I'm back from the visit to the household-goods chain. They want a window cleaning robot that clings to an upright pane by itself, drives over it, wets it and wipes it. Their buyers live in flats where nobody can safely reach the outside of the glass.

What they need:
- It works from one side of the pane, on framed and frameless glass of any thickness.
- The narrowest pane is 350 mm wide, and the robot must be able to turn round on it. On frameless glass it must stop before it loses its hold.
- Along a straight frame it may leave a strip of 5 mm at most.
- It stands no higher than 65 mm off the glass, because of outside shutters.
- It weighs 1.5 kg at most when dry. It holds at least 100 ml of cleaning liquid; count 0.12 kg for it.
- Fully laden, it climbs straight up, and covers a metre in 12 seconds or less.
- It wets the glass ahead of it, whether it drives forwards or backwards.
- It runs from their 24 V adapter and draws no more than 115 W. If the mains fails, it stays where it is for 20 minutes and says so aloud.
- Their safety rope and the adapter's cord are both 4 mm thick. The rope's fixing must take 750 N when the robot falls.
- One hand takes it off the glass, with a pull of up to 100 N.
- It is used outdoors, in its own spray and drips.

Volume is 100,000 a year, at a middle price.

We would make it ourselves. We mould plastics for small appliances and assemble by hand. Our moulds open in a straight line, with straight slides at most, and we have no two-colour press.

---

**What holds it up**

At the brief's limits, 1.5 kg and 0.12 kg of liquid weigh 16 N. A wet cloth drags as well. I assume friction of 0.4 for the cloth and 0.5 for rubber on damp glass, both to be tested. With about 30 N on the cloth, climbing asks for 16 + 0.4 × 30 = 28 N, so whatever drives must be pressed on with 56 N. Dirt and soap make me want twice that.

Magnets need a partner behind the pane, which working from one side rules out. Two turning suction pads need no separate drive, but the surface that grips is then the wet cloth itself. So I separate the jobs: a fan draws a shallow chamber empty, rubber tracks grip, and a cloth round the chamber wipes. Plain wheels would touch along lines only; each belt lies on the glass for 50 mm, 15 mm wide.

The chamber's seal stands on a line of 148 × 113 mm, about 16,500 mm². At 8 kPa that pulls with 132 N. Springs, seal and edge feelers push back with about 15 N, so 117 N stays on the tracks and grips with 58 N.

**A square that can turn round**

Four rollers stand at the corners, 96 mm from both centre lines, with flanges of 23 mm. That makes 215 mm over the rollers and a turning circle of 2 × (96 × 1.414 + 11.5) = 295 mm, which leaves 27 mm a side on the narrowest pane. The cloth is 210 mm square, so it ends 2.5 mm short of a frame that the rollers touch.

The fan sits in the middle, with a track on either side. The tank lies along one side and narrows to a channel between fan and track. The main board and the battery take the other side.

**Cloth and tracks must share the suction**

A cloth fixed to the chassis would take an unknown share of the force from the belts. I put it on a floating plate, which can rise 2 mm and drop 1 mm on four guide posts. Four springs at 0.6 N/mm, squeezed by 4.3 mm, press it down with 10 N. A silicone lip seals plate to chassis.

Under the cloth the vacuum fades toward the outside. Above the plate it is full as far as the seal. A seal too far out would therefore lift the cloth, so its foot stays inside the middle of the cloth's band. I estimate 31 N on the cloth, still to be tested.

If the vacuum reaches the lip's free edge, 160 × 125 mm, the chassis floor sees 157 N. I design it for 180 N. The PC-ABS floor gets a grid of ribs 1.7 mm thick and 6.5 to 8 mm deep, lower under the tank, and two girders run between the screw towers. I estimate a sag of 1.4 mm at the intake, which stands 5.5 mm off the glass.

**The fan**

The impeller is 62 mm across and turns at 38,000 rpm, a tip speed of 123 m/s. I expect about 8 kPa from it. It needs 0.014 N m × 3,980 rad/s = 56 W, and the bought brushless motor is rated at 70 W. A shrouded impeller can't leave a straight-pull mould in one piece, so wheel and shroud are moulded apart in glass-filled nylon, welded, and balanced on the motor. Four rubber mounts carry the fan. Air enters by 120 holes of 2.4 mm, 543 mm² in all, and leaves by slots in two side walls with twice that area.

**Tracks meant to hold without a brake**

Each track needs half of 28 N at the belt's pitch radius of 17.5 mm, or 0.25 N m. A brushed 22 mm motor gives 10 mN m at 5,200 rpm. A worm stage of 33 and a spur stage of 29/11 make 87:1; at 52% efficiency that is 0.45 N m rated, and about 0.8 N m at the current limit. A plain spur gearbox would be more efficient, but would need a brake when the power fails. The worm's lead angle of 6.6° drives back poorly, and the motor's own friction has to hold the rest; shorting the motor only slows a creep. Whether that holds the weight isn't shown: the friction of greased gears and motor has to be measured, and if it falls short, each motor needs a brake, which the model lacks.

At the peak the worm pushes along its axis with about 31 N, so a small ball bearing at its far end takes the thrust both ways. The wheels' shafts run in sintered bronze bushes. At the peak the last gear pushes the drive shaft with 69 N, outside the inner bush. With half of the 46 N belt pull, that bush sees 69 × 24.2 / 16.4 + 23 = 125 N on 6 × 4 mm, or 5 MPa.

Hood, frame and lid are glass-filled nylon. The hood walls the wet well off from the electronics. The wheel halves and the worm wheel are acetal, and the worm is turned brass.

**Where the glass ends**

Watching the pressure alone gives a warning only when the chamber is already leaking. I put a sprung acetal feeler inside each corner roller instead. It drops up to 3 mm, and its stem leaves a light barrier. From the feeler's axis to the chamber's opening there are 34.5 mm. Up to 4 mm of that pass before the stem has left the barrier, so about 30 mm remain, or just under 0.3 s at full speed. Frames are felt by motor current and an inertial sensor.

**Water at both ends**

Two nozzles at each end spray a fan that leans toward the pane. A partition splits the tank, so each end has its own liquid, filler, vent and pump, and a weighted strainer follows the liquid as far as its short tube reaches. The tank is two clear copolyester mouldings, welded. About 4,000 mm² inside × 29 mm of height gives some 115 ml. The silicone filler plugs sit within the cloth's opening, so refilling leaves the cloth on.

**Handle, rope and cord**

A rigid handle with 20 mm for the fingers would stand more than 73 mm high. A strap can lie flat at 59 mm and draw out by 12 mm when it is pulled; over a hand 80 mm wide it then rises about 20 mm. At 100 N its legs carry 92 N. A steel core of 0.3 mm takes that to the posts, at 92 N / 4.2 mm² = 22 MPa across its slots. The full suction exceeds 100 N, so the button in the handle must stop the fan first. It does that past the controller too.

The rope is knotted behind a stainless plate, 22 × 12 × 3 mm, in a slot of the shell. Two ribs back it 5.4 mm either side of the hole's middle: 375 N × 5.4 mm / 11.3 mm³ = 180 MPa at most. The cord has a clamp of its own, so a tug on it never reaches a plug.

**Supply and looms**

At most the fan draws 2.9 A, the tracks 1.06 A, the pumps 0.34 A, and charger and electronics about 0.35 A. That is 4.65 A, or 112 W. A four-cell pack of 800 mAh takes over by itself through a diode. The looms plug into the main board and run round the fan, where fingers on its carrier keep them off the rotor. A 20 mm speaker sits under slots in the top.

**Building and opening it**

At this volume the plastic pieces are injection moulded, with straight slides where needed. The worm wheel is an exception: its teeth slant by 6.6° and would catch in a mould that opens straight. They must be hobbed on a moulded blank, or the wheel bought. Turned metal, rubber belts and silicone pieces also need suppliers, still to be found. Cloth and gaskets are die cut, and core and rope anchor stamped. Track modules, fan, spray heads, tank and lid are built on the bench. The chassis then takes corner units, tracks, sensor board, fan, floating plate, main board, battery, tank and spray heads. The lid's looms are plugged in while it stands on its edge, and four screws from below close it. They are reached through the plate once the cloth is peeled off.

**Check against the brief**

- One side of the glass, any thickness: met.
- Turning on a 350 mm pane: met, 295 mm.
- Stopping at a frameless edge: about 30 mm in hand; to be tested on wet glass.
- Strip along a frame: met, 2.5 mm of the 5 mm allowed. The rollers cost me the corners, where a patch of about 29 mm square stays unwiped; the buyer has yet to be asked about that.
- Height: met, 59 mm of 65 mm.
- Dry mass: met, 1.3 kg of 1.5 kg by adding up the pieces.
- Liquid: met, about 115 ml for the 100 ml asked.
- Climbing: 51 N of rated pull and 58 N of grip against 28 N; enough on paper, but to be tested, as the friction is assumed.
- A metre in 12 s: met, 110 mm/s makes it 9 s.
- Wetting ahead both ways: provided at both ends; the spray pattern is to be tested.
- Power: not shown yet. On paper it is 112 W with all loads at their limits at once. The margin is only 3 W, and charger and electronics are estimated. The draw has to be measured; if it exceeds 115 W, the charger must pause while the tracks run.
- Mains failure: missed. 0.8 Ah / 1.2 A gives 40 minutes at 3 kPa. The tracks then grip with about 17 N against 14 N of weight, and the cloth helps. That margin is thin, and hold and time are to be tested on wet, soapy glass. The twofold grip that dirt and soap call for takes (2 × 16 N / 0.5 + 15 N) / 16,500 mm² = 4.8 kPa for 20 minutes. A fan's power grows with its pressure to the power of 1.5, so it would draw 1.2 A × (4.8 / 3)^1.5 = 2.4 A. In 20 minutes that is 0.8 Ah, all that the pack holds when new, with nothing left for cold and age. Two things have to be worked out: a motor winding that reaches 38,000 × √(4.8 / 8) = 29,400 rpm on the pack's falling voltage, and a larger pack. A larger pack adds weight, so I count the brief's full 16 N, and it needs more room than the battery has now. The model still has the present fan and pack.
- Spoken warning: provided; loudness to be tested.
- Rope and cord of 4 mm: met, the grommets have that bore.
- Rope, 750 N: to be tested. The plate holds on paper, with 180 MPa against the 205 MPa at which 304 yields; the shell's corner and its four screws need a drop test.
- Strap, 100 N: met in the core for the straight pull: the 2 mm strip behind each slot sees about 46 N × 5.2 mm / 4 / 0.2 mm³ = 300 MPa, and hard-rolled 301 yields above 500 MPa; its bend at the caps' mouths, the caps and the posts are to be tested.
- Taking it off with one hand: the button lies at the strap's end; how soon the pull falls below 100 N once the fan stops is to be tested.
- Spray and drips: to be tested with either slotted wall on top, as the vents are open slots. When the robot drives sideways one row of them faces up, and a short inside could stop the fan, so the boards have a waterproof coating that leaves sensors, switches and sockets free, their plugs are filled with silicone grease as they go in, and the battery comes with sealed ends. That adds work in assembly.
- Middle price: not costed.

design.py (build123d, millimetres) builds the pieces and their assembly, and ends with product, the parts list, where each made piece names the folder of its shop programs. Its other words: bodies: what moves as one, the first standing still; joins: how the copies of a body hold; joints: a tree, each at 0 in the pose drawn; stops: copies that meet at the end of a range; couples: gears, screws, belts and cables; followers: pushed along until they touch; rolls: how it runs on the floor; springs: their two ends; cables: drawn only; order: each copy with the way it comes from, and how far; show: about six seconds of the product at work; along: threaded on before the wire is fixed; bends: pressed aside as the other moves; yearly: how many are made in a year; spec: the ratings, loads, sizes and flows of such a product; drives: what moves each axis; tools: tool points with their payload. Part 1 of 4:

FILE: design.py
"""Window cleaning robot: a fan holds it on the glass, two tracks drive it, four nozzles wet the pane and a cloth wipes it."""
from functools import cache
from math import acos, asin, atan, cos, degrees, pi, radians, sin, tan

from build123d import *


# The glass is z = 0, x runs along the handle toward the button, and the tank lies on the -y side.
DRAFT, LEAST_DRAFT = 1, 0.6
QUARTERS = (0, 90, 180, 270)


def four(x, y):
    return [(x, y), (-x, y), (-x, -y), (x, -y)]


def ring_of(r, count, first=0):
    return [(r * cos(radians(first + 360 * k / count)), r * sin(radians(first + 360 * k / count))) for k in range(count)]


# ---- Screws for plastics
SMALL, SMALL_PILOT, SMALL_CLEAR, SMALL_BOSS = 2.2, 1.75, 2.5, 4.4
LARGE, LARGE_PILOT, LARGE_CLEAR, LARGE_BOSS = 2.9, 2.3, 3.2, 5.8
PILOT_DEPTH = 10

# ---- Top shell
HALF, SEAM_Z, LEAN = 103.5, 18, 3
WALL, ROOF = 2.4, 3
LOW_R, HIGH_R, STEP_Z, STEP_H = 9, 14, 33.5, 4
EDGE_Z, CROWN, EDGE_R = 55.8, 1.8, 0.7
CHANNEL_Z, CHANNEL_FLOOR, CHANNEL_SLOPE, CHANNEL_R = 53.3, 16.3, 24, 3
CORD_CORNER, CORD_CORNER_R, CORD_CORNER_LEAN, CORD_LEDGE_R = (-73.2, 73.2), 33.2, 9, 4
CORD_Z, ROPE_Z, CORD_D, GROMMET_D = 40.5, 49, 4, 7.6
GROMMET_HOLE = 5.6
LIP_H, LIP_T, LIP_IN, LIP_PLAY = 2, 1, 1.4, 0.25  # stepped joint with the chassis
ROOF_RIB_X, ROOF_RIB_Y, RIB = (-58, -22, 22, 60), (36, 69), 1.4
ROOF_RIB_Z, TANK_RIB_Z, BEAM_T = 49.5, 52, 2
SPEAKER_AT, SPEAKER_SLOT, SPEAKER_SLOT_W, SPEAKER_PITCH = (79, -68.5), 8.5, 1.4, 2.5
SPEAKER_D, SPEAKER_T, SPEAKER_Z = 20, 3, 53.2
TOWERS, TOWER_Z, TOWER_D, TOWER_BORE = four(93.5, 62), 43, 10, 7

# ---- Vent panels
VENT_Z, VENT_H, VENT_END, VENT_R = 43, 17, 84, 3.5
VENT_PITCH, VENT_SLOT, VENT_SLOT_Y, VENT_DEPTH = 2.95, 1.6, (-1.4, 5.2), 1.8
LONG_VENT, SHORT_VENT = 55, 52
VENT_MARGIN = VENT_END - (LONG_VENT - 1) * VENT_PITCH / 2
VENT_T, VENT_SEAT, BARB, BARB_W, BARB_Z, BARB_X = 3.5, 15, 0.35, 6, -WALL - 0.15, (-60, -20, 20, 60)

# ---- Nozzle panels and nozzles
PANEL_W, PANEL_TOP, PANEL_R, SEAM_GAP = 92, 40, 7.5, 0.15
RECESS_MOUTH, RECESS_FLOOR = (89, 19.2, 38.6, 6), (85, 22.2, 37.4, 4.5)  # width, foot, top, corner
RECESS_X, RECESS_TILT, RECESS_RIB = 99.9, 8, 2.1
NOZZLE_Y, NOZZLE_Z, NOZZLE_D, NOZZLE_TIP = 31, 31, 6.3, 98
CUP_D, CUP_Z, CUP_FLOOR_D, CUP_X = 12, 29.8, 8, 97
PANEL_BACK, PANEL_LAP, NOZZLE_SEAT = 98.4, 2, 93
NOZZLE_SHANK, NOZZLE_FLAT, NOZZLE_SHOULDER, NOZZLE_GROOVE, ORIFICE = 4.4, 1.8, 96, 3.2, 0.2  # the groove is for DIN 6799 3.2
HOSE_D, HOSE_BORE, HOSE_R, HOSE_X = 6, 3, 8, 78.5
SPIGOT_D, SPIGOT_BARB, SPIGOT_BORE, SPIGOT_L = 3.3, 3.9, 1.3, 5.5
PUMP_X, PUMP_Y, PUMP_SIZE, PUMP_EAR, PUMP_EAR_T = 62, -12, (14, 18, 13), 10, 1.5
TEE_Y, TEE_HUB, FORK_T = 14, 3, 1.4

# ---- Handle
TOP_Z, CAP_W, CAP_END, CAP_TOE, CAP_TOE_Z = 59, 30.4, 98.3, 101.3, 55.6
BUTTON_CAP_L, END_CAP_L, CAP_RIB, CAP_RIBS = 36.8, 16, 1.5, 19
CAP_WALL = 1.5
STRAP_W, STRAP_T = 29, 2.2
TONGUE_W, STRAP_SLIDE = 26, (6.4, 5.6)  # under end cap and button cap; drawn out, the strap clears the channel by 21 over a hand's width
CORE_T, CORE_COVER, CORE_KNEE, CORE_LAND, CORE_HOLE, CORE_HOLE_X = 0.3, 0.8, 4, 1.5, 5, (-60, -20, 20, 60)
BUTTON_X, BUTTON_D, BUTTON_DISH = 79.5, 15.7, 18.6
BUTTON_STROKE, BUTTON_FLANGE, LAMP_Y = 0.9, 18, -5.4
SWITCH_W, SWITCH_H, SWITCH_GAP = 6.2, 3.5, 0.3  # the switch clicks at 0.35, and its rubber plunger takes the rest of the stroke
SWITCH_STROKE = BUTTON_STROKE - SWITCH_GAP
CAP_POST_D, CAP_POST_Y, CAP_POST_Z, CAP_POST_IN = 4.8, 8, 49.7, 3.2
BUTTON_CAP_POSTS = [(x, y) for x in (CAP_END - BUTTON_CAP_L + CAP_POST_IN, 93) for y in (-CAP_POST_Y, CAP_POST_Y)]
END_CAP_POST_X = CAP_END - END_CAP_L + CAP_POST_IN
HANDLE_POSTS = BUTTON_CAP_POSTS + [(-END_CAP_POST_X, y) for y in (-CAP_POST_Y, CAP_POST_Y)]
WELL_Z = CAP_POST_Z - CAP_WALL

# ---- Chassis
BASE_Z, FLOOR_Z, CHASSIS_LEAN = 10, 12, 3.5
TRAY_Z = 8
TRAY_X, TRAY_Y = 66, 53
LEDGE_IN, LEDGE_Z, RIM_PLAY = 6.8, 14, 0.6  # the floor is raised round its edge, over a groove for the plate's rim
FLOOR_T = FLOOR_Z - BASE_Z
INTAKE_D, INTAKE_Z, INTAKE_SLOPE, INTAKE_BLEND, INTAKE_HOLE = 67.5, 5.5, 38, 1.5, 2.4
INTAKE_RINGS = [(3.4 + 4.36 * k, 5 + 6 * k) for k in range(6)]  # radius, holes
PORT_X, SWITCH_Y, KEY_SIZE, TAP_Y, TAP_D, PINHOLE_Y, PINHOLE_R = 42.2, 8.2, (6.2, 13.6), -7.7, 2.6, -1.4, 2.1
PORT_ROOM, PORT_Z, PORT_POSTS = (38.4, 46.6, -10.6, 16.6), 21.5, [(42.5, -16), (42.5, 22)]
PORT_GAP, PORT_WALL, TAP_CELL_Y, MEMBRANE = 1, 1.4, -4.9, (5.2, 0.2)
KEY_FLANGE, KEY_SEAT_Z, KEY_STROKE, KEY_GAP = 0.4, 11.2, 1.6, 0.1
MAIN_SWITCH = (5.8, 5.2, 9)  # width, body, height; it locks at 1 of its stroke
TRAY_FLOOR_Z, FLOOR_RIB, FLOOR_RIB_Z, UNDER_TANK_Z, FAN_RING_R = 10.6, 1.7, 18.5, 16, 37.4
LONG_RIBS = [  # y, from x, to x
    (-72, 50, 101.5), (-72, -101.5, -50), (-47.5, -94, 94), (-27, -94, 94), (-12, -94, 94), (-0.5, -94, 94), (16, -94, 94), (31, -94, 94), (47.5, -94, 94), (72, 50, 101.5), (72, -101.5, -50),
]
CROSS_RIBS = [  # x, half its length
    *[(way * x, reach) for way in (1, -1) for x, reach in ((80, 78), (72, 85), (64.5, 85), (57.2, 101.5), (52, 73), (45, 73), (25, 49.5), (13, 49.5))], (0, 49.5),
]
GIRDER_X, GIRDER_T, GIRDER_Z = 90.2, 2, 26  # from tower to tower, under the hoses
FILLERS = [(34.8, -42), (-38.6, -42)]
PLUG_W, PLUG_TAIL, PLUG_NOSE, PLUG_SCOOP, PLUG_STUD, FILLER_D = 15, 17.4, 9, 22, 11.4, 9
PLUG_ROOF, PLUG_STUD_D, PLUG_STUD_HEAD = 11.8, 3.2, 4.7
NECK_D, NECK_STEP_Z, NECK_RING, GLAND_D, GLAND_Z = 11.6, 12.4, (11, 1.5), 14, 15  # each tank neck passes the floor in an O-ring, squeezed by 20%

# ---- Floating plate and cloth
CLOTH_HALF, CLOTH_T, OPENING, OPENING_R = 105, 3, (123, 100), 5.5
NOTCH_X, NOTCH_Y, CLOTH_CORNER_R, PLATE_CORNER_R = 45, 75, 17.4, 15
PLATE_EDGE_Z, PLATE_RIM_IN, TRACK_WELL, WELL_RIB = 6, 2.5, (81, 20), 1.2
PLATE_FLOOR_Z, PLATE_WALL, PLATE_RIM_T, PLATE_DROP, PLATE_RISE = 5.3, 1.7, 1.4, 1, 2  # the rise takes the belts' squeeze, the floor's sag and a thick cloth
PLATE_RIM_Z = FLOOR_Z - PLATE_RISE
WELL_END_Z, WELL_END_DRAFT = 4.4, 5  # the wells' ends lie low, so that they clear the belts when the plate has risen
GUIDES, GUIDE_D, GUIDE_CUP, GUIDE_SEAT_Z, GUIDE_TOP_Z = four(63, 93), 6, 9.4, 13, 15
# The seal runs inside the middle of the cloth's band all round, so that the suction presses the plate on the glass; most of it loads the tracks.
SEAL_X, SEAL_Y, SEAL_R, SEAL_W, SEAL_Z, SEAL_WALL_Z = 74, 56.5, 16, 2, 4.4, 6.4  # its foot
SEAL_LIP, SEAL_REACH, SEAL_TOP = 0.8, 6, BASE_Z + PLATE_DROP + 0.5  # its lip still presses when the plate hangs on its screws
PLATE_RIB_X, PLATE_RIB_Y, BAND_RIB_Y, PLATE_RIB_Z, CASE_DIP_Z = (85, 93), 54, (66, 72), 7, 4.4
HOOK_STRIP, HOOK_T = (96, 14), 0.6
HOOK_PLACES = [(84, 0, 90), (-84, 0, 90), (37, 66.5, 0), (-37, -66.5, 0)]

# ---- Corner units
CORNER = 96
ROLLER_D, ROLLER_FLANGE, ROLLER_Z, ROLLER_FLANGE_H = 21, 23, (3.2, 11.6), 2
SLEEVE_FLANGE, SLEEVE_BORE, PROBE_D, PROBE_TIP_R, PROBE_HEAD = 16, 11.9, 11.4, 5, 4.2
SLEEVE_D, SLEEVE_NECK, SLEEVE_ROOF, SLEEVE_SEAT_Z, SLEEVE_TOP = 14.4, 7, 10.2, 15.8, 17.6
SLEEVE_RING = (5.8, 8.4)  # groove and outside of a crescent ring for a 7 mm shaft
PROBE_STEM, PROBE_DROP, PROBE_RISE, PROBE_FLAG, PROBE_TOP = 3.5, 3, 1.5, 2, 26
FLAG_LEAD = 0.5  # a chamfer leads the flag back into the light barrier's slot
GATE_FLAT = 0.4  # on the probe's rim and the sleeve's flange, it keeps the gate's vestige out of the running gap
CLIP_GROOVE, CLIP_T = 2.3, 0.6  # DIN 6799 2.3
CORNER_BOARD_Z, CORNER_SCREW, CORNER_PEG, PEG_D = 29.2, (84.5, 95.2), (73, 95.2), 2
CORNER_BOARD, THIN_BOARD = (70.5, 100, 90.6, 100), 1

# ---- Tracks. A module's own z points inward across the belt, and its y away from the glass.
TRACK_Y, AXLE_Z, AXLE_X, BELT_W = 86.5, 20, 25, 15
BELT_PITCH, WHEEL_TEETH, BELT_TOOTH, TREAD_GROOVE = 5, 22, 1.2, (0.9, 0.5)
WHEEL_R, WHEEL_W, FLANGE_R, FLANGE_T, WHEEL_RIM_R, WHEEL_WEB, SPOKES = 16.4, 7.8, 18.5, 1.4, 13, 2.4, 6
HUB_D, HUB_L, SHAFT_D, JOURNAL_D, SHAFT_FLAT, SHAFT_PLAY, GRIP = 9.6, 6, 6, 4, 2.1, 0.04, 0.08
INNER_BUSH_D, OUTER_BUSH_D, BUSH_L, BUSH_WALL, BUSH_Z = 9, 8, 4, 1.8, 6.2  # ISO 2795
CORD_BAND, PITCH_R = (14, 0.5), WHEEL_TEETH * BELT_PITCH / (2 * pi)  # the belt's cord lies on its pitch line
HOOD_R, HOOD_WALL, HOOD_OUT, FRAME_Z, FRAME_T = 21.5, 2, -12, 10.7, 1.8
HOOD_FOOT, HOOD_END = FLOOR_Z - AXLE_Z, 55.4
HOOD_SCREWS, HOOD_LUG_X, HOOD_LUG_T, HOOD_PEG_Z = [(-42.7, 17.7), (42.7, 17.7), (8, 25)], 52, 2, 6.5
SPUR_MODULE, PINION_TEETH, OUTPUT_TEETH, SHIFT = 0.8, 11, 29, 0.35
PINION_L, PINION_COLLAR, PINION_ROOT_R, OUTPUT_ROOT_R = 7.8, 11.6, 0.35, 0.5
OUTPUT_GRIP = 0.04  # the glass-filled gear sits less tightly than the acetal wheels
WORM_MODULE, WORM_WHEEL_TEETH, WORM_D, WORM_L, WORM_MID = 0.6, 33, 5.2, 18.5, 13
WORM_HUB, WORM_HUB_D, WORM_NECK, WORM_BORE_L, WORM_DRILL = 4.2, 7.4, (3.6, 3), 10.5, (1.85, 11.5)
WORM_BEARING, BEARING_RING, BEARING_X, BEARING_LUG = (3, 7, 3), 4.3, -34.8, 1.2  # a 683 at the worm's far end takes its thrust both ways
WORM_CLIP = (1.9, 4.5, 0.5)  # DIN 6799 1.9
SET_SCREW, MOTOR_FLAT, MOTOR_SHAFT_L = (2, 3), 0.7, 13  # ISO 4026
LAY_Y = SPUR_MODULE * (PINION_TEETH + OUTPUT_TEETH) / 2
MOTOR_Y = LAY_Y - (WORM_MODULE * WORM_WHEEL_TEETH + WORM_D) / 2
OUTPUT_Z, WORM_WHEEL_Z, MOTOR_Z, LID_Z, LID_T = (13, 19), (21.5, 26.5), 24, 28, 1.6
CASE_STEP_Y, CASE_STEP_Z, CASE_FOOT = -7.6, 19.4, -13.5  # under the floor the gear case is only as deep as the output gear
CASE_R, CASE_WALL, LID_SCREWS = (12.4, 10.9), 1.5, [(-39.8, -4.2), (-35.8, 25), (-11.8, 20)]
LAY_PIN, LAY_PIN_Z, LAY_BOSS_Z = (3, 20), 10.7, (9.8, 12.9)  # ISO 2338
MOTOR_FACE, MOTOR_D, MOTOR_L, MOTOR_BOSS, MOTOR_HOLES, MOTOR_SHAFT = -8.8, 22, 34, 7.5, 7, 2
MOTOR_FLANGE_T, MOTOR_SCREW = 2.4, 2

# ---- Fan
IMPELLER_R, IMPELLER_Z, IMPELLER_T, EYE_R, BLADES, BLADE_T = 31, 24, 1.5, 13, 9, 1.3
SHROUD_Z, SHROUD_T = (16.2, 20), 1.2  # under the blades' inner and outer ends
EYE_FOOT, EYE_GAP, BALANCE_LAND, LAND_R = 12.1, 0.3, 0.8, (26.5, 29.5)
BLADE_LINE, VANE_LINE = ((14, 0), (22, -36), (31.6, -54)), ((22.3, 0), (27.5, -12), (34.9, -42))  # radius and angle
FAN_SHAFT, FAN_SEAT, FAN_FLAT, FAN_GRIP, FAN_HUB_Z, FAN_SHAFT_END, GUARD_Z = 5, 3, 1.1, 0.02, 19.5, 14.8, 43.5  # the shaft ends in an M3 stud with two flats
BOWL_R, FAN_WALL, BOWL_Z, CARRIER_Z, CARRIER_DISC, VANES = 36, 1.6, 28, 35, 21, 11
FAN_LUGS, FAN_LUG_T, FAN_MOUNT = four(34.5, 27), 2, (8.2, 10.4, 1.6)  # neck, flange and flange's height of the rubber mounts
FAN_BOARD_Z, FAN_BOARD_D, FAN_SCREWS, FAN_TUBE, FAN_BELL = 32, 42, ring_of(17.5, 3), 11, (28, 34.4, 42.6)
FAN_GASKET = (60, 70, 3)  # bore, outside, free thickness

# ---- Tank
TANK_Z, TANK_SEAM, TANK_TOP = 16.3, 37, 49.5
TANK_WALL, TANK_FLOOR, TANK_FLANGE = 1.5, 1.9, 1.2
TANK_IN, TANK_OUT, TANK_END, TANK_NECK_Y = -35.5, -88, 88.5, -50
TANK_LUGS = [(46, -29.5), (-46, -29.5), (57.2, -68), (-46, -68)]
TANK_BULGE, TANK_DIVIDE_X = (-19, -4, -67), -23
TANK_VENTS = [(-13, -53), (-66, -50)]
OUTLET_D, OUTLET_SHANK, OUTLET_COLLAR, OUTLET_INNER = 7, 4.6, (1.2, 2.2), (4.4, 10)
TUBE_D, TUBE_BORE, TUBE_PASSAGE, SINKER = 3, 1.5, 1.1, (6.5, 13)

# ---- Electrics
MAIN_BOARD, MAIN_BOARD_Z, BOARD_T = [(-88, -4), (-43.5, -4), (-43.5, 70), (-58, 70), (-58, 86), (-88, 86)], 20.5, 1.6
MAIN_POSTS = [(-84.5, -0.5), (-47, -0.5), (-47, 66.5), (-84.5, 72)]
SOCKETS = {  # on the main board
    "supply": (-81.5, 42.5), "battery": (-54, 62), "fan": (-46.5, 9.7), "left track": (-46.5, 40.5), "right track": (-46.5, 24.6), "front pump": (-53.5, 0), "rear pump": (-71, 0),
    "corner 1": (-54, 52), "corner 2": (-72.3, 49.5), "corner 3": (-72.3, 41.5), "corner 4": (-55, 15), "sensors": (-55, 8), "lid": (-47, 55),
}
CORNER_SOCKET, SENSOR_SOCKET = (78.3, 95.2), (42.5, 3)
BUTTON_BOARD, SENSOR_BOARD = (61, 97, -17, 17), (37.2, 48, -19.5, 25.5)
BATTERY_AT, BATTERY_L, CELL_D = (61, 53), 53, 14.8
BATTERY_RIB_Z = FLOOR_RIB_Z + 2 * CELL_D + 1.4

# ---- Rope anchor and cord clamp, both in the shell. Their own y runs from the cord corner's centre out toward the grommets.
ANCHOR_Y, ANCHOR_Z, ANCHOR_SIZE, ANCHOR_WALL = 16, 46.4, (22, 12, 3), 1.5  # the hole lies on the axis of the rope's grommet
ANCHOR_RIB, ANCHOR_POSTS, KNOT = (4.2, 6.6), [(-9.5, 10), (9.5, 10)], (13, 19)
CLAMP_Y, CLAMP_Z, CLAMP_SPAN, CLAMP_T, CLAMP_BITE = -12, 37.5, 14, 3, 0.2


# ---- Sketches and features that many pieces share
def discs(d, *places):
    with BuildSketch() as sketch:
        with Locations(*(places or [(0, 0)])):
            Circle(d / 2)
    return sketch.sketch


def slab(x0, x1, y0, y1, r=0, places=((0, 0),)):
    with BuildSketch() as sketch:
        with Locations(*places):
            with Locations(((x0 + x1) / 2, (y0 + y1) / 2)):
                RectangleRounded(abs(x1 - x0), abs(y1 - y0), r) if r else Rectangle(abs(x1 - x0), abs(y1 - y0))
    return sketch.sketch


def square(half, r):
    return slab(-half, half, -half, half, r)


def outline(points, r=0, grow=0):
    with BuildSketch() as sketch:
        Polygon(*points, align=None)
        if grow:
            offset(amount=grow, kind=Kind.INTERSECTION)
        if r:
            fillet(sketch.vertices(), r)
    return sketch.sketch


def turned(angles=QUARTERS):
    return [Rot(0, 0, angle) for angle in angles]


def pad(sketch, z0, z1, draft=DRAFT, plane=Plane.XY, mode=Mode.ADD):
    """Extrudes a sketch from z0 to z1 on a plane; it narrows by the draft as it goes."""
    body = extrude(sketch, abs(z1 - z0), dir=(0, 0, 1), taper=draft, mode=Mode.PRIVATE)
    solids = [solid if z1 > z0 else solid.mirror(Plane.XY) for solid in body.solids()]
    add([plane.location * Pos(0, 0, z0) * solid for solid in solids], mode=mode)


def pocket(sketch, z0, z1, draft=DRAFT, plane=Plane.XY):
    pad(sketch, z0, z1, draft, plane, Mode.SUBTRACT)


def spin(profile, places=(Location(),), mode=Mode.ADD):
    """Revolves a profile of (radius, z) about the z axis of each place."""
    body = revolve(Plane.XZ * outline(profile), Axis.Z, mode=Mode.PRIVATE)
    add([(place if isinstance(place, Location) else Pos(*place)) * body for place in places], mode=mode)


def pilots(places, mouth, end, d=SMALL_PILOT):
    """Drafted pilot holes with a lead-in; each has its size at the middle of the screw's grip."""
    way, slope = 1 if end > mouth else -1, tan(radians(LEAST_DRAFT))
    r = d / 2 + 3 * slope
    spin([(0, end), (r - (abs(end - mouth) - 0.3) * slope, end), (r, mouth + way * 0.3), (r + 0.3, mouth), (0, mouth)], places, Mode.SUBTRACT)


def posts(places, z0, z1, d=SMALL_BOSS, pilot=SMALL_PILOT, depth=PILOT_DEPTH):
    """Screw bosses from z0 to their tips at z1."""
    foot = d / 2 + abs(z1 - z0) * tan(radians(LEAST_DRAFT))
    spin([(0, z0), (foot, z0), (d / 2, z1), (0, z1)], places)
    pilots(places, z1, z1 - depth if z1 > z0 else z1 + depth, pilot)


def ribs(along_x, along_y, z0, z1):
    """Straight ribs, each given by where it lies and its two ends."""
    strips = [slab(x0, x1, y - RIB / 2, y + RIB / 2) for y, x0, x1 in along_x] + [slab(x - RIB / 2, x + RIB / 2, y0, y1) for x, y0, y1 in along_y]
    pad([strip.face() for strip in strips], z0, z1)


def half_at(z):
    return HALF - (z - SEAM_Z) * tan(radians(LEAN))


def wall_plane(turn, z, along=0):
    """The outer face of the shell's wall at height z: turn 0 is the -y wall, 90 the +x wall."""
    plane = Plane((along, -half_at(z), z), (1, 0, 0), (0, -cos(radians(LEAN)), sin(radians(LEAN))))
    return Plane(Rot(0, 0, turn) * plane.location)


END_FACE = Plane.YZ  # sketches in (y, z), pads along x
FLANK = Plane.XZ  # sketches in (x, z), pads along -y
DIAGONAL = Vector(-1, 1, 0).normalized()
CORD_FRAME = Plane((*CORD_CORNER, 0), (1, 1, 0), (0, 0, 1))
CORD_WAY = DIAGONAL * cos(radians(CORD_CORNER_LEAN)) + Vector(0, 0, sin(radians(CORD_CORNER_LEAN)))


# ---- Top shell and its panels
def cord_corner_r(z):
    return CORD_CORNER_R - (z - STEP_Z) * tan(radians(CORD_CORNER_LEAN))


def cord_plane(z):
    """Where cord or rope passes through the cut-back corner."""
    return Plane(Vector(*CORD_CORNER, z) + DIAGONAL * cord_corner_r(z), (1, 1, 0), CORD_WAY)


@cache
def skin(inset):
    """The shell's outer body, or with an inset the room inside it."""
    step, above = STEP_Z - inset, TOP_Z + 1
    with BuildPart() as body:
        # each corner's radius grows in a smooth step
        blend = [(step + STEP_H * (k / 6 - 0.5), LOW_R + (HIGH_R - LOW_R) * sin(pi * k / 12) ** 2) for k in range(7)]
        for rows in ([(SEAM_Z - bool(inset), LOW_R), blend[0]], blend, [blend[-1], (above, HIGH_R)]):
            loft([Pos(0, 0, z) * square(half_at(z) - inset, r - inset - (HALF - half_at(z))) for z, r in rows], ruled=len(rows) == 2)
        # the cord's corner is cut back to a cone above a rounded ledge
        ledge = step - 0.6
        with BuildSketch(Plane((*CORD_CORNER, 0), (0, 1, 0), (1, 0, 0))) as scoop:
            Polygon((cord_corner_r(ledge) - inset, ledge), (50, ledge), (50, above + 1), (cord_corner_r(above + 1) - inset, above + 1), align=None)
            fillet(scoop.vertices().group_by(Axis.Y)[0].sort_by(Axis.X)[0], CORD_LEDGE_R)
        revolve(axis=Axis((*CORD_CORNER, 0), (0, 0, 1)), revolution_arc=90, mode=Mode.SUBTRACT)
        # the top swells like a pillow between four level edges
        reach = (-HALF, 0, HALF)
        crown = Face.make_bezier_surface([[(x, y, EDGE_Z - inset * ROOF / WALL + (4 * CROWN if x == y == 0 else 0)) for y in reach] for x in reach])
        add(Solid.extrude(crown, (0, 0, 20)), mode=Mode.SUBTRACT)
        # the handle's channel
        foot, floor = CHANNEL_FLOOR + inset * tan(radians(CHANNEL_SLOPE / 2)), CHANNEL_Z - inset
        mouth = foot + (above - floor) / tan(radians(CHANNEL_SLOPE))
        pocket(outline([(-foot, floor), (foot, floor), (mouth, above), (-mouth, above)]), -HALF - 1, HALF + 1, 0, END_FACE)
        if not inset:  # blends along the channel, and round the top
            fillet([edge for edge in body.edges() if abs(edge.center().Y) < mouth and abs(edge.center().X) < 1 and edge.center().Z > floor - 1], CHANNEL_R)
            top = body.faces().filter_by(lambda face: face.center().Z > floor - 1).edges()
            fillet([edge for edge in top if edge.center().Z > floor - 1 and Vector(edge.center().X, edge.center().Y).length > HALF / 2], EDGE_R)
    return body.part


def vent_half(slots):
    return (slots - 1) * VENT_PITCH / 2 + VENT_MARGIN


VENTS = [(wall_plane(0, VENT_Z), LONG_VENT), (wall_plane(180, VENT_Z, vent_half(SHORT_VENT) - VENT_END), SHORT_VENT)]


def vent_outline(slots):
    return slab(-vent_half(slots), vent_half(slots), -VENT_H / 2, VENT_H / 2, VENT_R)


def panel_outline(grow, foot):
    """The nozzle panel's outline in (y, z): round at the top, open at the foot."""
    with BuildSketch() as sketch:
        add(slab(-PANEL_W / 2 - grow, PANEL_W / 2 + grow, foot, PANEL_TOP + grow))
        fillet(sketch.vertices().group_by(Axis.Y)[-1], PANEL_R + grow)
    return sketch.sketch


def speaker_slots():
    with BuildSketch() as sketch:
        with Locations(SPEAKER_AT):
            with Locations((0, SPEAKER_PITCH), (0, -SPEAKER_PITCH)):
                SlotCenterToCenter(SPEAKER_SLOT, SPEAKER_SLOT_W, rotation=-45)
            with Locations((SPEAKER_PITCH, 2 * SPEAKER_PITCH), (-SPEAKER_PITCH, -2 * SPEAKER_PITCH)):
                Circle(SPEAKER_SLOT_W / 2 + 0.1)
    return sketch.sketch


ANCHOR_FOOT, CLAMP_SEAT = ANCHOR_Z - ANCHOR_SIZE[1] / 2, CLAMP_Z - CORD_D / 2 + CLAMP_BITE
CLAMP_POSTS = [(way * CLAMP_SPAN / 2, CLAMP_Y) for way in (1, -1)]


def cord_holders(roof):
    """A slot for the rope's anchor, which two ribs brace on the corner's wall, and further in a seat and two posts for the cord's clamp."""
    (width, height, thickness), (rib_in, rib_out) = ANCHOR_SIZE, ANCHOR_RIB
    half, back = width / 2 + 0.15, ANCHOR_Y - thickness - 0.3
    with BuildPart() as holders:
        with BuildSketch() as plan:
            add(slab(KNOT[0] / 2, half + ANCHOR_WALL, back - ANCHOR_WALL, ANCHOR_Y))
            add(slab(rib_in, half + ANCHOR_WALL, ANCHOR_Y, ANCHOR_Y + ANCHOR_WALL))
            add(slab(rib_in, rib_out, ANCHOR_Y, CORD_CORNER_R))
            mirror(about=Plane.YZ)
        pad(plan.sketch, roof, ANCHOR_FOOT, LEAST_DRAFT)
        posts(ANCHOR_POSTS, roof, ANCHOR_FOOT, LARGE_BOSS, LARGE_PILOT)
        pocket(slab(-half - 0.1, half + 0.1, back, ANCHOR_Y + 0.13), ANCHOR_FOOT, ANCHOR_FOOT + height, LEAST_DRAFT)
        pad(slab(-CLAMP_SPAN / 2, CLAMP_SPAN / 2, CLAMP_Y - 1.1, CLAMP_Y + 1.1), roof, CLAMP_Z + CORD_D / 2 - CLAMP_BITE, LEAST_DRAFT)
        posts(CLAMP_POSTS, roof, CLAMP_SEAT, LARGE_BOSS, LARGE_PILOT)
    return holders.part


@cache
def shell_moulding():
    roof, reach, seat = TOP_Z - 1, HALF - 7, SPEAKER_D / 2 + 0.15
    with BuildPart() as inner:  # ribs and bosses under the roof
        ribs([(y, -reach, reach) for y in ROOF_RIB_Y], [(x, CHANNEL_FLOOR, reach) for x in ROOF_RIB_X], roof, ROOF_RIB_Z)
        ribs([], [(x, -reach, -CHANNEL_FLOOR) for x in ROOF_RIB_X], roof, TANK_RIB_Z)
        pad(slab(-0.9, 0.9, -12, 12, places=[(BATTERY_AT[0] + x, BATTERY_AT[1]) for x in (-14, 14)]), roof, BATTERY_RIB_Z, LEAST_DRAFT)
        (beam_x, beam_y), board_y = TOWERS[0], BUTTON_BOARD[3] + 1.5  # two beams lead the handle's pull to the screw towers
        pad(slab(-BEAM_T / 2, BEAM_T / 2, -beam_y, beam_y, places=[(beam_x, 0), (-beam_x, 0)]), roof, TOWER_Z, LEAST_DRAFT)
        pocket(slab(beam_x - BEAM_T, beam_x + BEAM_T, -board_y, board_y), TOWER_Z, WELL_Z)
        posts(TOWERS, roof, TOWER_Z, LARGE_BOSS, LARGE_PILOT)
        pad(discs(CAP_POST_D + 3.6, *HANDLE_POSTS), CHANNEL_Z, WELL_Z)
        pad(discs(2 * seat + 2.8, SPEAKER_AT), roof, SPEAKER_Z - 1.5)
        pocket(slab(-KNOT[0], KNOT[0], CLAMP_Y - 4, ANCHOR_Y), ANCHOR_FOOT, roof, LEAST_DRAFT, CORD_FRAME)  # room for the rope's knot
        add(CORD_FRAME.location * cord_holders(roof))
        add(skin(WALL / 2), mode=Mode.INTERSECT)
    with BuildPart() as shell:
        add(skin(0))
        add(skin(WALL), mode=Mode.SUBTRACT)
        add(inner.part)
        pocket(square(HALF - LIP_IN + LIP_PLAY, LOW_R - LIP_IN + LIP_PLAY), SEAM_Z, SEAM_Z + LIP_H + 0.2, LEAN)
        for plane, slots in VENTS:
            pocket(vent_outline(slots), 0, -WALL - 0.2, VENT_SEAT, plane)
        for way in (1, -1):
            pocket(panel_outline(0, SEAM_Z - 1), way * (HALF + 1), way * (HALF - 6), 0, END_FACE)
        pocket(discs(CAP_POST_D + 0.5, *HANDLE_POSTS), CHANNEL_Z, CAP_POST_Z)
        pocket(discs(SMALL_CLEAR, *HANDLE_POSTS), CAP_POST_Z, WELL_Z, 0)
        pad(discs(7.9, (BUTTON_X, 0)), CHANNEL_Z, CHANNEL_Z + 1)  # centres the button's spring
        pocket(slab(-4.2, 4.2, -6.8, 4.2, 1, [(BUTTON_X, 0)]), CHANNEL_Z - WALL, CHANNEL_Z - WALL + 0.4)  # room for the switch, and holes for stem and lamp
        pocket(discs(5.8, (BUTTON_X, 0)), CHANNEL_Z - WALL, CHANNEL_Z + 1)
        pocket(discs(1.6, (BUTTON_X, LAMP_Y)), CHANNEL_Z - WALL, CHANNEL_Z, 0)
        spin([(0, SPEAKER_Z - 1.5), (seat + 0.05, SPEAKER_Z - 1.5), (seat, SPEAKER_Z), (seat - 1.9, SPEAKER_Z), (seat - 2.2, SPEAKER_Z + 0.7), (0, SPEAKER_Z + 0.7)], [SPEAKER_AT], Mode.SUBTRACT)
        pocket(speaker_slots(), roof, SPEAKER_Z, 0)
    return shell.part


@cache
def make_top_shell():
    with BuildPart() as shell:
        add(shell_moulding())
        for z in (CORD_Z, ROPE_Z):
            pocket(discs(GROMMET_HOLE), 2, -WALL - 1, 0, cord_plane(z))
    return shell.part


def vent_panel(slots):
    half, (low, high) = vent_half(slots), VENT_SLOT_Y
    window = VENT_H / 2 - WALL * tan(radians(VENT_SEAT))
    with BuildPart() as panel:
        pad(vent_outline(slots), 0, -VENT_T, VENT_SEAT)
        mouth = slab(1 - half, half - 1, 1 - VENT_H / 2, VENT_H / 2 - 1, VENT_R - 1)
        floor = slab(2.6 - half, half - 2.6, low - 0.6, high + 0.8, 1.5)
        loft([mouth, Pos(0, 0, -VENT_DEPTH) * floor], ruled=True, mode=Mode.SUBTRACT)
        for way in (1, -1):  # barbs behind the wall
            barb = outline([(way * (window - 1), BARB_Z), (way * (window + BARB), BARB_Z), (way * (window + BARB), BARB_Z - 0.3), (way * (window - 0.4), -VENT_T), (way * (window - 1), -VENT_T)])
            for x in BARB_X:
                pad(barb, x - BARB_W / 2, x + BARB_W / 2, 0, END_FACE)
        with BuildSketch(Plane.XY.offset(-VENT_DEPTH)):
            with Locations((0, (low + high) / 2)):
                with GridLocations(VENT_PITCH, 0, slots, 1):
                    Rectangle(VENT_SLOT, high - low)
        extrude(amount=-VENT_T, mode=Mode.SUBTRACT)
    return panel.part


@cache
def make_long_vent_panel():
    return vent_panel(LONG_VENT)


@cache
def make_short_vent_panel():
    return vent_panel(SHORT_VENT)


def on_end(x, y, z):
    """A place whose z axis points along +x."""
    return Plane((x, y, z), (0, 1, 0), (1, 0, 0)).location


@cache
def make_nozzle_panel():
    face = wall_plane(90, SEAM_Z)
    floor = Plane((RECESS_X, 0, CUP_Z), (0, 1, 0), (cos(radians(RECESS_TILT)), 0, -sin(radians(RECESS_TILT))))
    (mouth_w, mouth_foot, mouth_top, mouth_r), (floor_w, floor_foot, floor_top, floor_r) = RECESS_MOUTH, RECESS_FLOOR
    field = lambda grow: slab(-floor_w / 2 - grow, floor_w / 2 + grow, floor_foot - CUP_Z - grow, floor_top - CUP_Z + grow, floor_r + grow)
    nozzles = [on_end(0, y, NOZZLE_Z) for y in (-NOZZLE_Y, NOZZLE_Y)]
    with BuildPart() as ribbing:
        vee = outline([(-0.6, 0.3), (0.6, 0.3), (0, -0.3)])
        for k in range(-24, 25):
            pad(vee, -14, 14, 0, Plane((k * RECESS_RIB, 0, 0), (1, -1, 0), (-1, -1, 0)))
        pad(field(-0.4), -1, 1, 0, mode=Mode.INTERSECT)
    with BuildPart() as panel:
        pad(panel_outline(PANEL_LAP, LEDGE_Z), PANEL_BACK, HALF, 0, END_FACE)  # laps behind shell and chassis
        split(bisect_by=face.offset(-WALL - 0.1), keep=Keep.BOTTOM)
        pocket(slab(-HALF, HALF, LEDGE_Z, SEAM_Z), half_at(SEAM_Z) - WALL - 0.6, HALF, 0, END_FACE)
        pad(panel_outline(-SEAM_GAP, SEAM_Z), PANEL_BACK, HALF + 1, 0, END_FACE)
        split(bisect_by=face, keep=Keep.BOTTOM)
        pad(slab(-floor_w / 2 - 2, floor_w / 2 + 2, floor_foot - 2, CUP_Z + 3, floor_r), PANEL_BACK, PANEL_BACK - 1.5, DRAFT, END_FACE)
        spin([(0, PANEL_BACK), (CUP_D / 2 + 1.6, PANEL_BACK), (NOZZLE_D / 2 + 2.2, CUP_X - 1.6), (NOZZLE_D / 2 + 1, NOZZLE_SEAT), (0, NOZZLE_SEAT)], nozzles)
        # two forks hold the tee and the long hose, so that panel, nozzles and hoses go in as one
        forks, jaw = [(y, NOZZLE_Z) for y in (-TEE_Y, TEE_Y)], TEE_HUB + FORK_T
        pad(slab(-FORK_T / 2 - 0.2, FORK_T / 2 + 0.2, 0.6 - jaw, jaw - 0.6, places=forks), PANEL_BACK, HOSE_X + TEE_HUB, LEAST_DRAFT, END_FACE)
        for way in (1, -1):
            pad(slab(-TEE_HUB, TEE_HUB, way * (TEE_HUB - 0.2), way * (jaw + 0.2), places=forks), PANEL_BACK, HOSE_X - TEE_HUB, LEAST_DRAFT, END_FACE)
        mouth = slab(-mouth_w / 2, mouth_w / 2, mouth_foot - SEAM_Z, mouth_top - SEAM_Z, mouth_r)
        loft([face.offset(0.05) * mouth, floor * field(0)], ruled=True, mode=Mode.SUBTRACT)
        add(floor.location * ribbing.part, mode=Mode.SUBTRACT)
        pocket(band(field(-0.1), field(-0.8)), 0.05, -0.35, 20, floor)  # a seam round the ribbed field
        for y in (-NOZZLE_Y, NOZZLE_Y):
            loft([floor.offset(0.1) * discs(CUP_D, (y, 0)), on_end(CUP_X, y, NOZZLE_Z) * discs(CUP_FLOOR_D)], mode=Mode.SUBTRACT)
        for place in nozzles:  # a seat for the nozzle's head, and a flat that keeps it from turning
            pocket(discs(NOZZLE_D + 0.3), CUP_X, NOZZLE_SHOULDER, DRAFT, Plane(place))
            pocket(flatted(NOZZLE_SHANK + 0.25, NOZZLE_FLAT + 0.12), NOZZLE_SHOULDER, NOZZLE_SEAT, 0, Plane(place))
    return panel.part


def spigots(places):
    """Barbed ends for hose of 3 mm bore."""
    barb = SPIGOT_L - 2.2
    spin([(0, 0), (SPIGOT_D / 2, 0), (SPIGOT_D / 2, barb), (SPIGOT_BARB / 2, barb), (HOSE_BORE / 2, SPIGOT_L), (0, SPIGOT_L)], places)


NOZZLE_COLLAR = (-CLIP_T - 0.15, -1.8)


@cache
def make_nozzle():
    """Goes in from outside, and a clip holds it behind the panel, at z = 0."""
    r, shank, groove, tip, head = NOZZLE_D / 2, NOZZLE_SHANK / 2, NOZZLE_GROOVE / 2, NOZZLE_TIP - NOZZLE_SEAT, NOZZLE_SHOULDER - NOZZLE_SEAT
    near, far = NOZZLE_COLLAR
    with BuildPart() as nozzle:
        spin([(0, far), (shank, far), (shank, near), (groove, near), (groove, 0), (shank, 0), (shank, head), (r, head), (r, tip - 1), (r - 0.5, tip - 0.5), (1.4, tip), (0, tip)])
        spigots([Pos(0, 0, far) * Rot(180, 0, 0)])
        pocket(slab(-r, r, NOZZLE_FLAT, r), far, head, 0)
        tail = far - SPIGOT_L
        spin([(0, tail), (SPIGOT_BORE / 2, tail), (SPIGOT_BORE / 2 - 0.12, tip - 1.5), (ORIFICE / 2, tip - 1), (ORIFICE / 2, tip), (0, tip)], mode=Mode.SUBTRACT)
        pocket(outline([(-0.6, tip), (0, tip - 0.6), (0.15, tip)]), -1.2, 1.2, 0, END_FACE)  # the lopsided notch spreads the jet into a fan that leans toward the pane
    return nozzle.part


@cache
def make_grommet():
    bore, neck, rim = CORD_D / 2, GROMMET_HOLE / 2, GROMMET_D / 2
    with BuildPart() as grommet:
        spin([(bore, 1.2), (rim - 0.7, 1.2), (rim, 0.6), (rim, 0), (neck, 0), (neck, -WALL - 0.1), (neck + 0.6, -WALL - 0.1), (neck, -WALL - 1.6), (bore, -WALL - 1.6)])
    return grommet.part


# ---- Handle
def cap(length, screws):
    inner_end, half = CAP_END - length, CAP_W / 2
    with BuildPart() as part:
        pad(slab(inner_end, CAP_END, -half, half, 0.8), CHANNEL_Z, TOP_Z, 2)
        chamfer(part.faces().sort_by(Axis.Z)[-1].edges(), 0.3)
        # a ribbed toe runs out to the shell's edge
        toe = [(CAP_END - 1, CHANNEL_Z), (CAP_TOE, CHANNEL_Z), (CAP_TOE - 0.1, CHANNEL_Z + 0.9), (CAP_END - 1, CAP_TOE_Z + 0.6)]
        pad(outline(toe), 0.6 - half, half - 0.6, 0, FLANK)
        slope = Vector(toe[2][0] - toe[3][0], 0, toe[2][1] - toe[3][1])
        with BuildSketch(Plane((toe[3][0], 0, toe[3][1]), (0, 1, 0), slope).offset(1.2)):
            with GridLocations(CAP_RIB, 0, CAP_RIBS, 1):
                Polygon((-0.6, 0.3), (0, -0.3), (0.6, 0.3), align=None)
        extrude(amount=slope.length, mode=Mode.SUBTRACT)
        pocket(slab(inner_end + CAP_WALL, CAP_END - CAP_WALL, CAP_WALL - half, half - CAP_WALL, 0.8), CHANNEL_Z, TOP_Z - CAP_WALL)
        pocket(cap_mouth(length), CHANNEL_Z, CHANNEL_Z + STRAP_T + 0.3)
        posts(screws, TOP_Z - CAP_WALL, CAP_POST_Z, CAP_POST_D, depth=TOP_Z - CAP_WALL - CAP_POST_Z - 0.2)
    return part.part


def cap_mouth(length):
    return slab(CAP_END - length - 3, CAP_END - length + 2 * CAP_WALL, -TONGUE_W / 2 - 0.3, TONGUE_W / 2 + 0.3)

@cache
def make_button_cap():
    hole = BUTTON_D / 2 + 0.25
    with BuildPart() as part:
        add(cap(BUTTON_CAP_L, BUTTON_CAP_POSTS))
        spin([(0, TOP_Z), (BUTTON_DISH / 2, TOP_Z), (hole, TOP_Z - 0.5), (hole, TOP_Z - CAP_WALL), (0, TOP_Z - CAP_WALL)], [(BUTTON_X, 0)], Mode.SUBTRACT)
    return part.part


@cache
def make_end_cap():
    return cap(END_CAP_L, [(END_CAP_POST_X, y) for y in (-CAP_POST_Y, CAP_POST_Y)])


STRAP_X = (CAP_WALL + 0.3 - CAP_END, END_CAP_L - CAP_END, CAP_END - BUTTON_CAP_L, BUTTON_X - 4.5)  # tip, cap, cap, tip


def strap_line(z, reach=0):
    """A line along the strap in (x, z): level under the caps, arched between them."""
    tip0, cap0, cap1, tip1 = STRAP_X
    with BuildLine() as line:
        Line((tip0 - reach, z), (cap0 + 0.3, z))
        ThreePointArc((cap0 + 0.3, z), ((cap0 + cap1) / 2, z + TOP_Z - CHANNEL_Z - STRAP_T), (cap1 - 0.3, z))
        Line((cap1 - 0.3, z), (tip1 + reach, z))
    return line.edges()


ARCH_X, ARCH_HALF, ARCH_RISE = (STRAP_X[1] + STRAP_X[2]) / 2, (STRAP_X[2] - STRAP_X[1]) / 2 - 0.3, TOP_Z - CHANNEL_Z - STRAP_T
ARCH_R = (ARCH_HALF**2 + ARCH_RISE**2) / (2 * ARCH_RISE)
ARCH_SLOPE, CORE_Z = asin(ARCH_HALF / ARCH_R), CHANNEL_Z + STRAP_T / 2
CORE_R = (ARCH_HALF / cos(ARCH_SLOPE) - CORE_LAND) / tan(ARCH_SLOPE)


def tongues(inset):
    """The strip that runs on under both caps. Its slots round their posts let the strap draw out at both ends when it is lifted."""
    with BuildSketch() as plan:
        add(slab(STRAP_X[0], STRAP_X[3], inset - TONGUE_W / 2, TONGUE_W / 2 - inset, 2))
        add(discs(BUTTON_D + 0.5, (BUTTON_X, 0)), mode=Mode.SUBTRACT)
        for way, post, slide in zip((-1, 1), (END_CAP_POST_X, BUTTON_CAP_POSTS[0][0]), STRAP_SLIDE):
            with Locations(*[(way * (post + slide / 2), y) for y in (-CAP_POST_Y, CAP_POST_Y)]):
                SlotCenterToCenter(slide, CAP_POST_D + 0.4, mode=Mode.SUBTRACT)
    return plan.sketch


@cache
def make_strap_core():  # a sprung strip inside the strap keeps its arch, and takes its pull to the posts
    apex = CORE_Z + ARCH_HALF * tan(ARCH_SLOPE)
    crown = apex - CORE_R * (1 / cos(ARCH_SLOPE) - 1)
    with BuildSketch() as side:
        with BuildLine():
            FilletPolyline((STRAP_X[0], CORE_Z), (ARCH_X - ARCH_HALF, CORE_Z), (ARCH_X, apex), (ARCH_X + ARCH_HALF, CORE_Z), (STRAP_X[3], CORE_Z), radius=(CORE_KNEE, CORE_R, CORE_KNEE))
            offset(amount=CORE_T / 2)
        make_face()
    with BuildPart() as core:
        pad(side.sketch, -STRAP_W, STRAP_W, 0, FLANK)
        pad(tongues(CORE_COVER), CHANNEL_Z, TOP_Z, 0, mode=Mode.INTERSECT)
        for x in CORE_HOLE_X:
            pocket(discs(CORE_HOLE), 1, -1, 0, Plane(Pos(ARCH_X, 0, crown - CORE_R) * Rot(0, degrees(x / CORE_R), 0) * Pos(0, 0, CORE_R)))
    return core.part


@cache
def make_strap():
    tip0, cap0, cap1, tip1 = STRAP_X
    with BuildSketch() as side:
        with BuildLine():
            add([*strap_line(CHANNEL_Z), *strap_line(CHANNEL_Z + STRAP_T)])
            for x in (tip0, tip1):
                Line((x, CHANNEL_Z), (x, CHANNEL_Z + STRAP_T))
        make_face()
    with BuildSketch() as plan:
        add(slab(cap0 + 0.3, cap1 - 0.3, -STRAP_W / 2, STRAP_W / 2, 0.8))
        add(tongues(0))
    with BuildPart() as strap:
        pad(side.sketch, -STRAP_W, STRAP_W, 0, FLANK)
        pad(plan.sketch, CHANNEL_Z - 1, TOP_Z + 1, 0, mode=Mode.INTERSECT)
        add(make_strap_core(), mode=Mode.SUBTRACT)
    return strap.part


BUTTON_TOP = TOP_Z - 0.3
BUTTON_ROOF = BUTTON_TOP - 1.4


@cache
def make_button():  # the lamp shines through a symbol lasered out of the paint, which is left off
    r, under_cap, foot, stem = BUTTON_D / 2, TOP_Z - CAP_WALL, CHANNEL_Z + BUTTON_STROKE, WELL_Z + SWITCH_H + SWITCH_GAP
    with BuildPart() as button:
        spin([(0, BUTTON_TOP), (r - 0.3, BUTTON_TOP), (r, BUTTON_TOP - 0.3), (r, under_cap), (BUTTON_FLANGE / 2, under_cap), (BUTTON_FLANGE / 2, under_cap - 1.1), (r, under_cap - 1.1),
              (r - 0.1, foot), (r - 1.2, foot), (r - 1.3, BUTTON_ROOF), (1.3, BUTTON_ROOF), (1.2, stem), (0, stem)])
    return button.part


# ---- Chassis
def corner_notches(r):
    """The four corner cut-outs, each concentric with its roller."""
    return slab(CORNER - r, HALF + 2 * r, CORNER - r, HALF + 2 * r, r, turned())


def plug_outline(grow, nose, places=((0, 0),)):
    """A filler plug's pocket: square at the tail, and round at the finger's scoop."""
    with BuildSketch() as sketch:
        add(slab(-PLUG_TAIL - grow, nose + grow, -PLUG_W / 2 - grow, PLUG_W / 2 + grow))
        fillet(sketch.vertices().group_by(Axis.X)[0], 1 + grow)
        fillet(sketch.vertices().group_by(Axis.X)[-1], (PLUG_W / 2 - 0.5 if nose == PLUG_SCOOP else 1) + grow)
    with BuildSketch() as placed:
        with Locations(*places):
            add(sketch.sketch)
    return placed.sketch


SIDES = turned((0, 180))
TRACK_OPENING = (-44.6, 44.6, TRACK_Y - FRAME_Z, HALF - LEDGE_IN + 0.1)
CASE_OPENING = (-AXLE_X - 12.6, -AXLE_X + 12.6, TRACK_Y - CASE_STEP_Z - LID_T - 0.3, TRACK_Y)
TRACK_SCREWS = [(x, y) for x in (-HOOD_LUG_X, HOOD_LUG_X) for y in (TRACK_Y, -TRACK_Y)]
PUMP_POSTS = [(way * PUMP_X + x, PUMP_Y) for way in (1, -1) for x in (-PUMP_EAR, PUMP_EAR)]
FAN_SEAT_Z, FAN_POST_Z = BOWL_Z - FAN_LUG_T - FAN_MOUNT[2], BOWL_Z + FAN_LUG_T + FAN_MOUNT[2]
TANK_LUG_Z = (TANK_SEAM - TANK_WALL, TANK_SEAM + TANK_FLANGE)


def quartered(x, y):
    return [(x, y), (-y, x), (-x, -y), (y, -x)]


def band(outer, inner):
    with BuildSketch() as sketch:
        add(outer)
        add(inner, mode=Mode.SUBTRACT)
    return sketch.sketch


def floor_ribs():
    """A deep grid carries the suction from the floor to the tracks, and by two girders to the shell; it is tied round the fan, and is lower under the tank."""
    strips = [slab(x0, x1, y - FLOOR_RIB / 2, y + FLOOR_RIB / 2) for y, x0, x1 in LONG_RIBS] + [slab(x - FLOOR_RIB / 2, x + FLOOR_RIB / 2, -reach, reach) for x, reach in CROSS_RIBS]
    with BuildPart() as grid:
        pad([strip.face() for strip in strips] + [discs(2 * (FAN_RING_R + FLOOR_RIB)).face()], BASE_Z, FLOOR_RIB_Z, LEAST_DRAFT)
        pocket(discs(2 * FAN_RING_R + 0.2), FLOOR_RIB_Z, BASE_Z, LEAST_DRAFT)
        pocket(slab(-HALF, HALF, -HALF, TANK_IN + 1), FLOOR_RIB_Z, UNDER_TANK_Z)
        pocket(slab(*PORT_ROOM), FLOOR_RIB_Z, BASE_Z, 0)
        pocket(discs(GLAND_D + 1, *FILLERS), FLOOR_RIB_Z, BASE_Z, 0)
        pocket(discs(PLUG_STUD_HEAD + 1.4, *STUDS), FLOOR_RIB_Z, BASE_Z)
        pad(slab(GIRDER_X - GIRDER_T / 2, GIRDER_X + GIRDER_T / 2, -TOWERS[0][1], TOWERS[0][1], places=SIDES), BASE_Z, GIRDER_Z, LEAST_DRAFT)
        pocket(discs(GUIDE_CUP + 1.4, *GUIDES), FLOOR_RIB_Z, BASE_Z)
    return grid.part


STUDS = [(x - PLUG_STUD, y) for x, y in FILLERS]
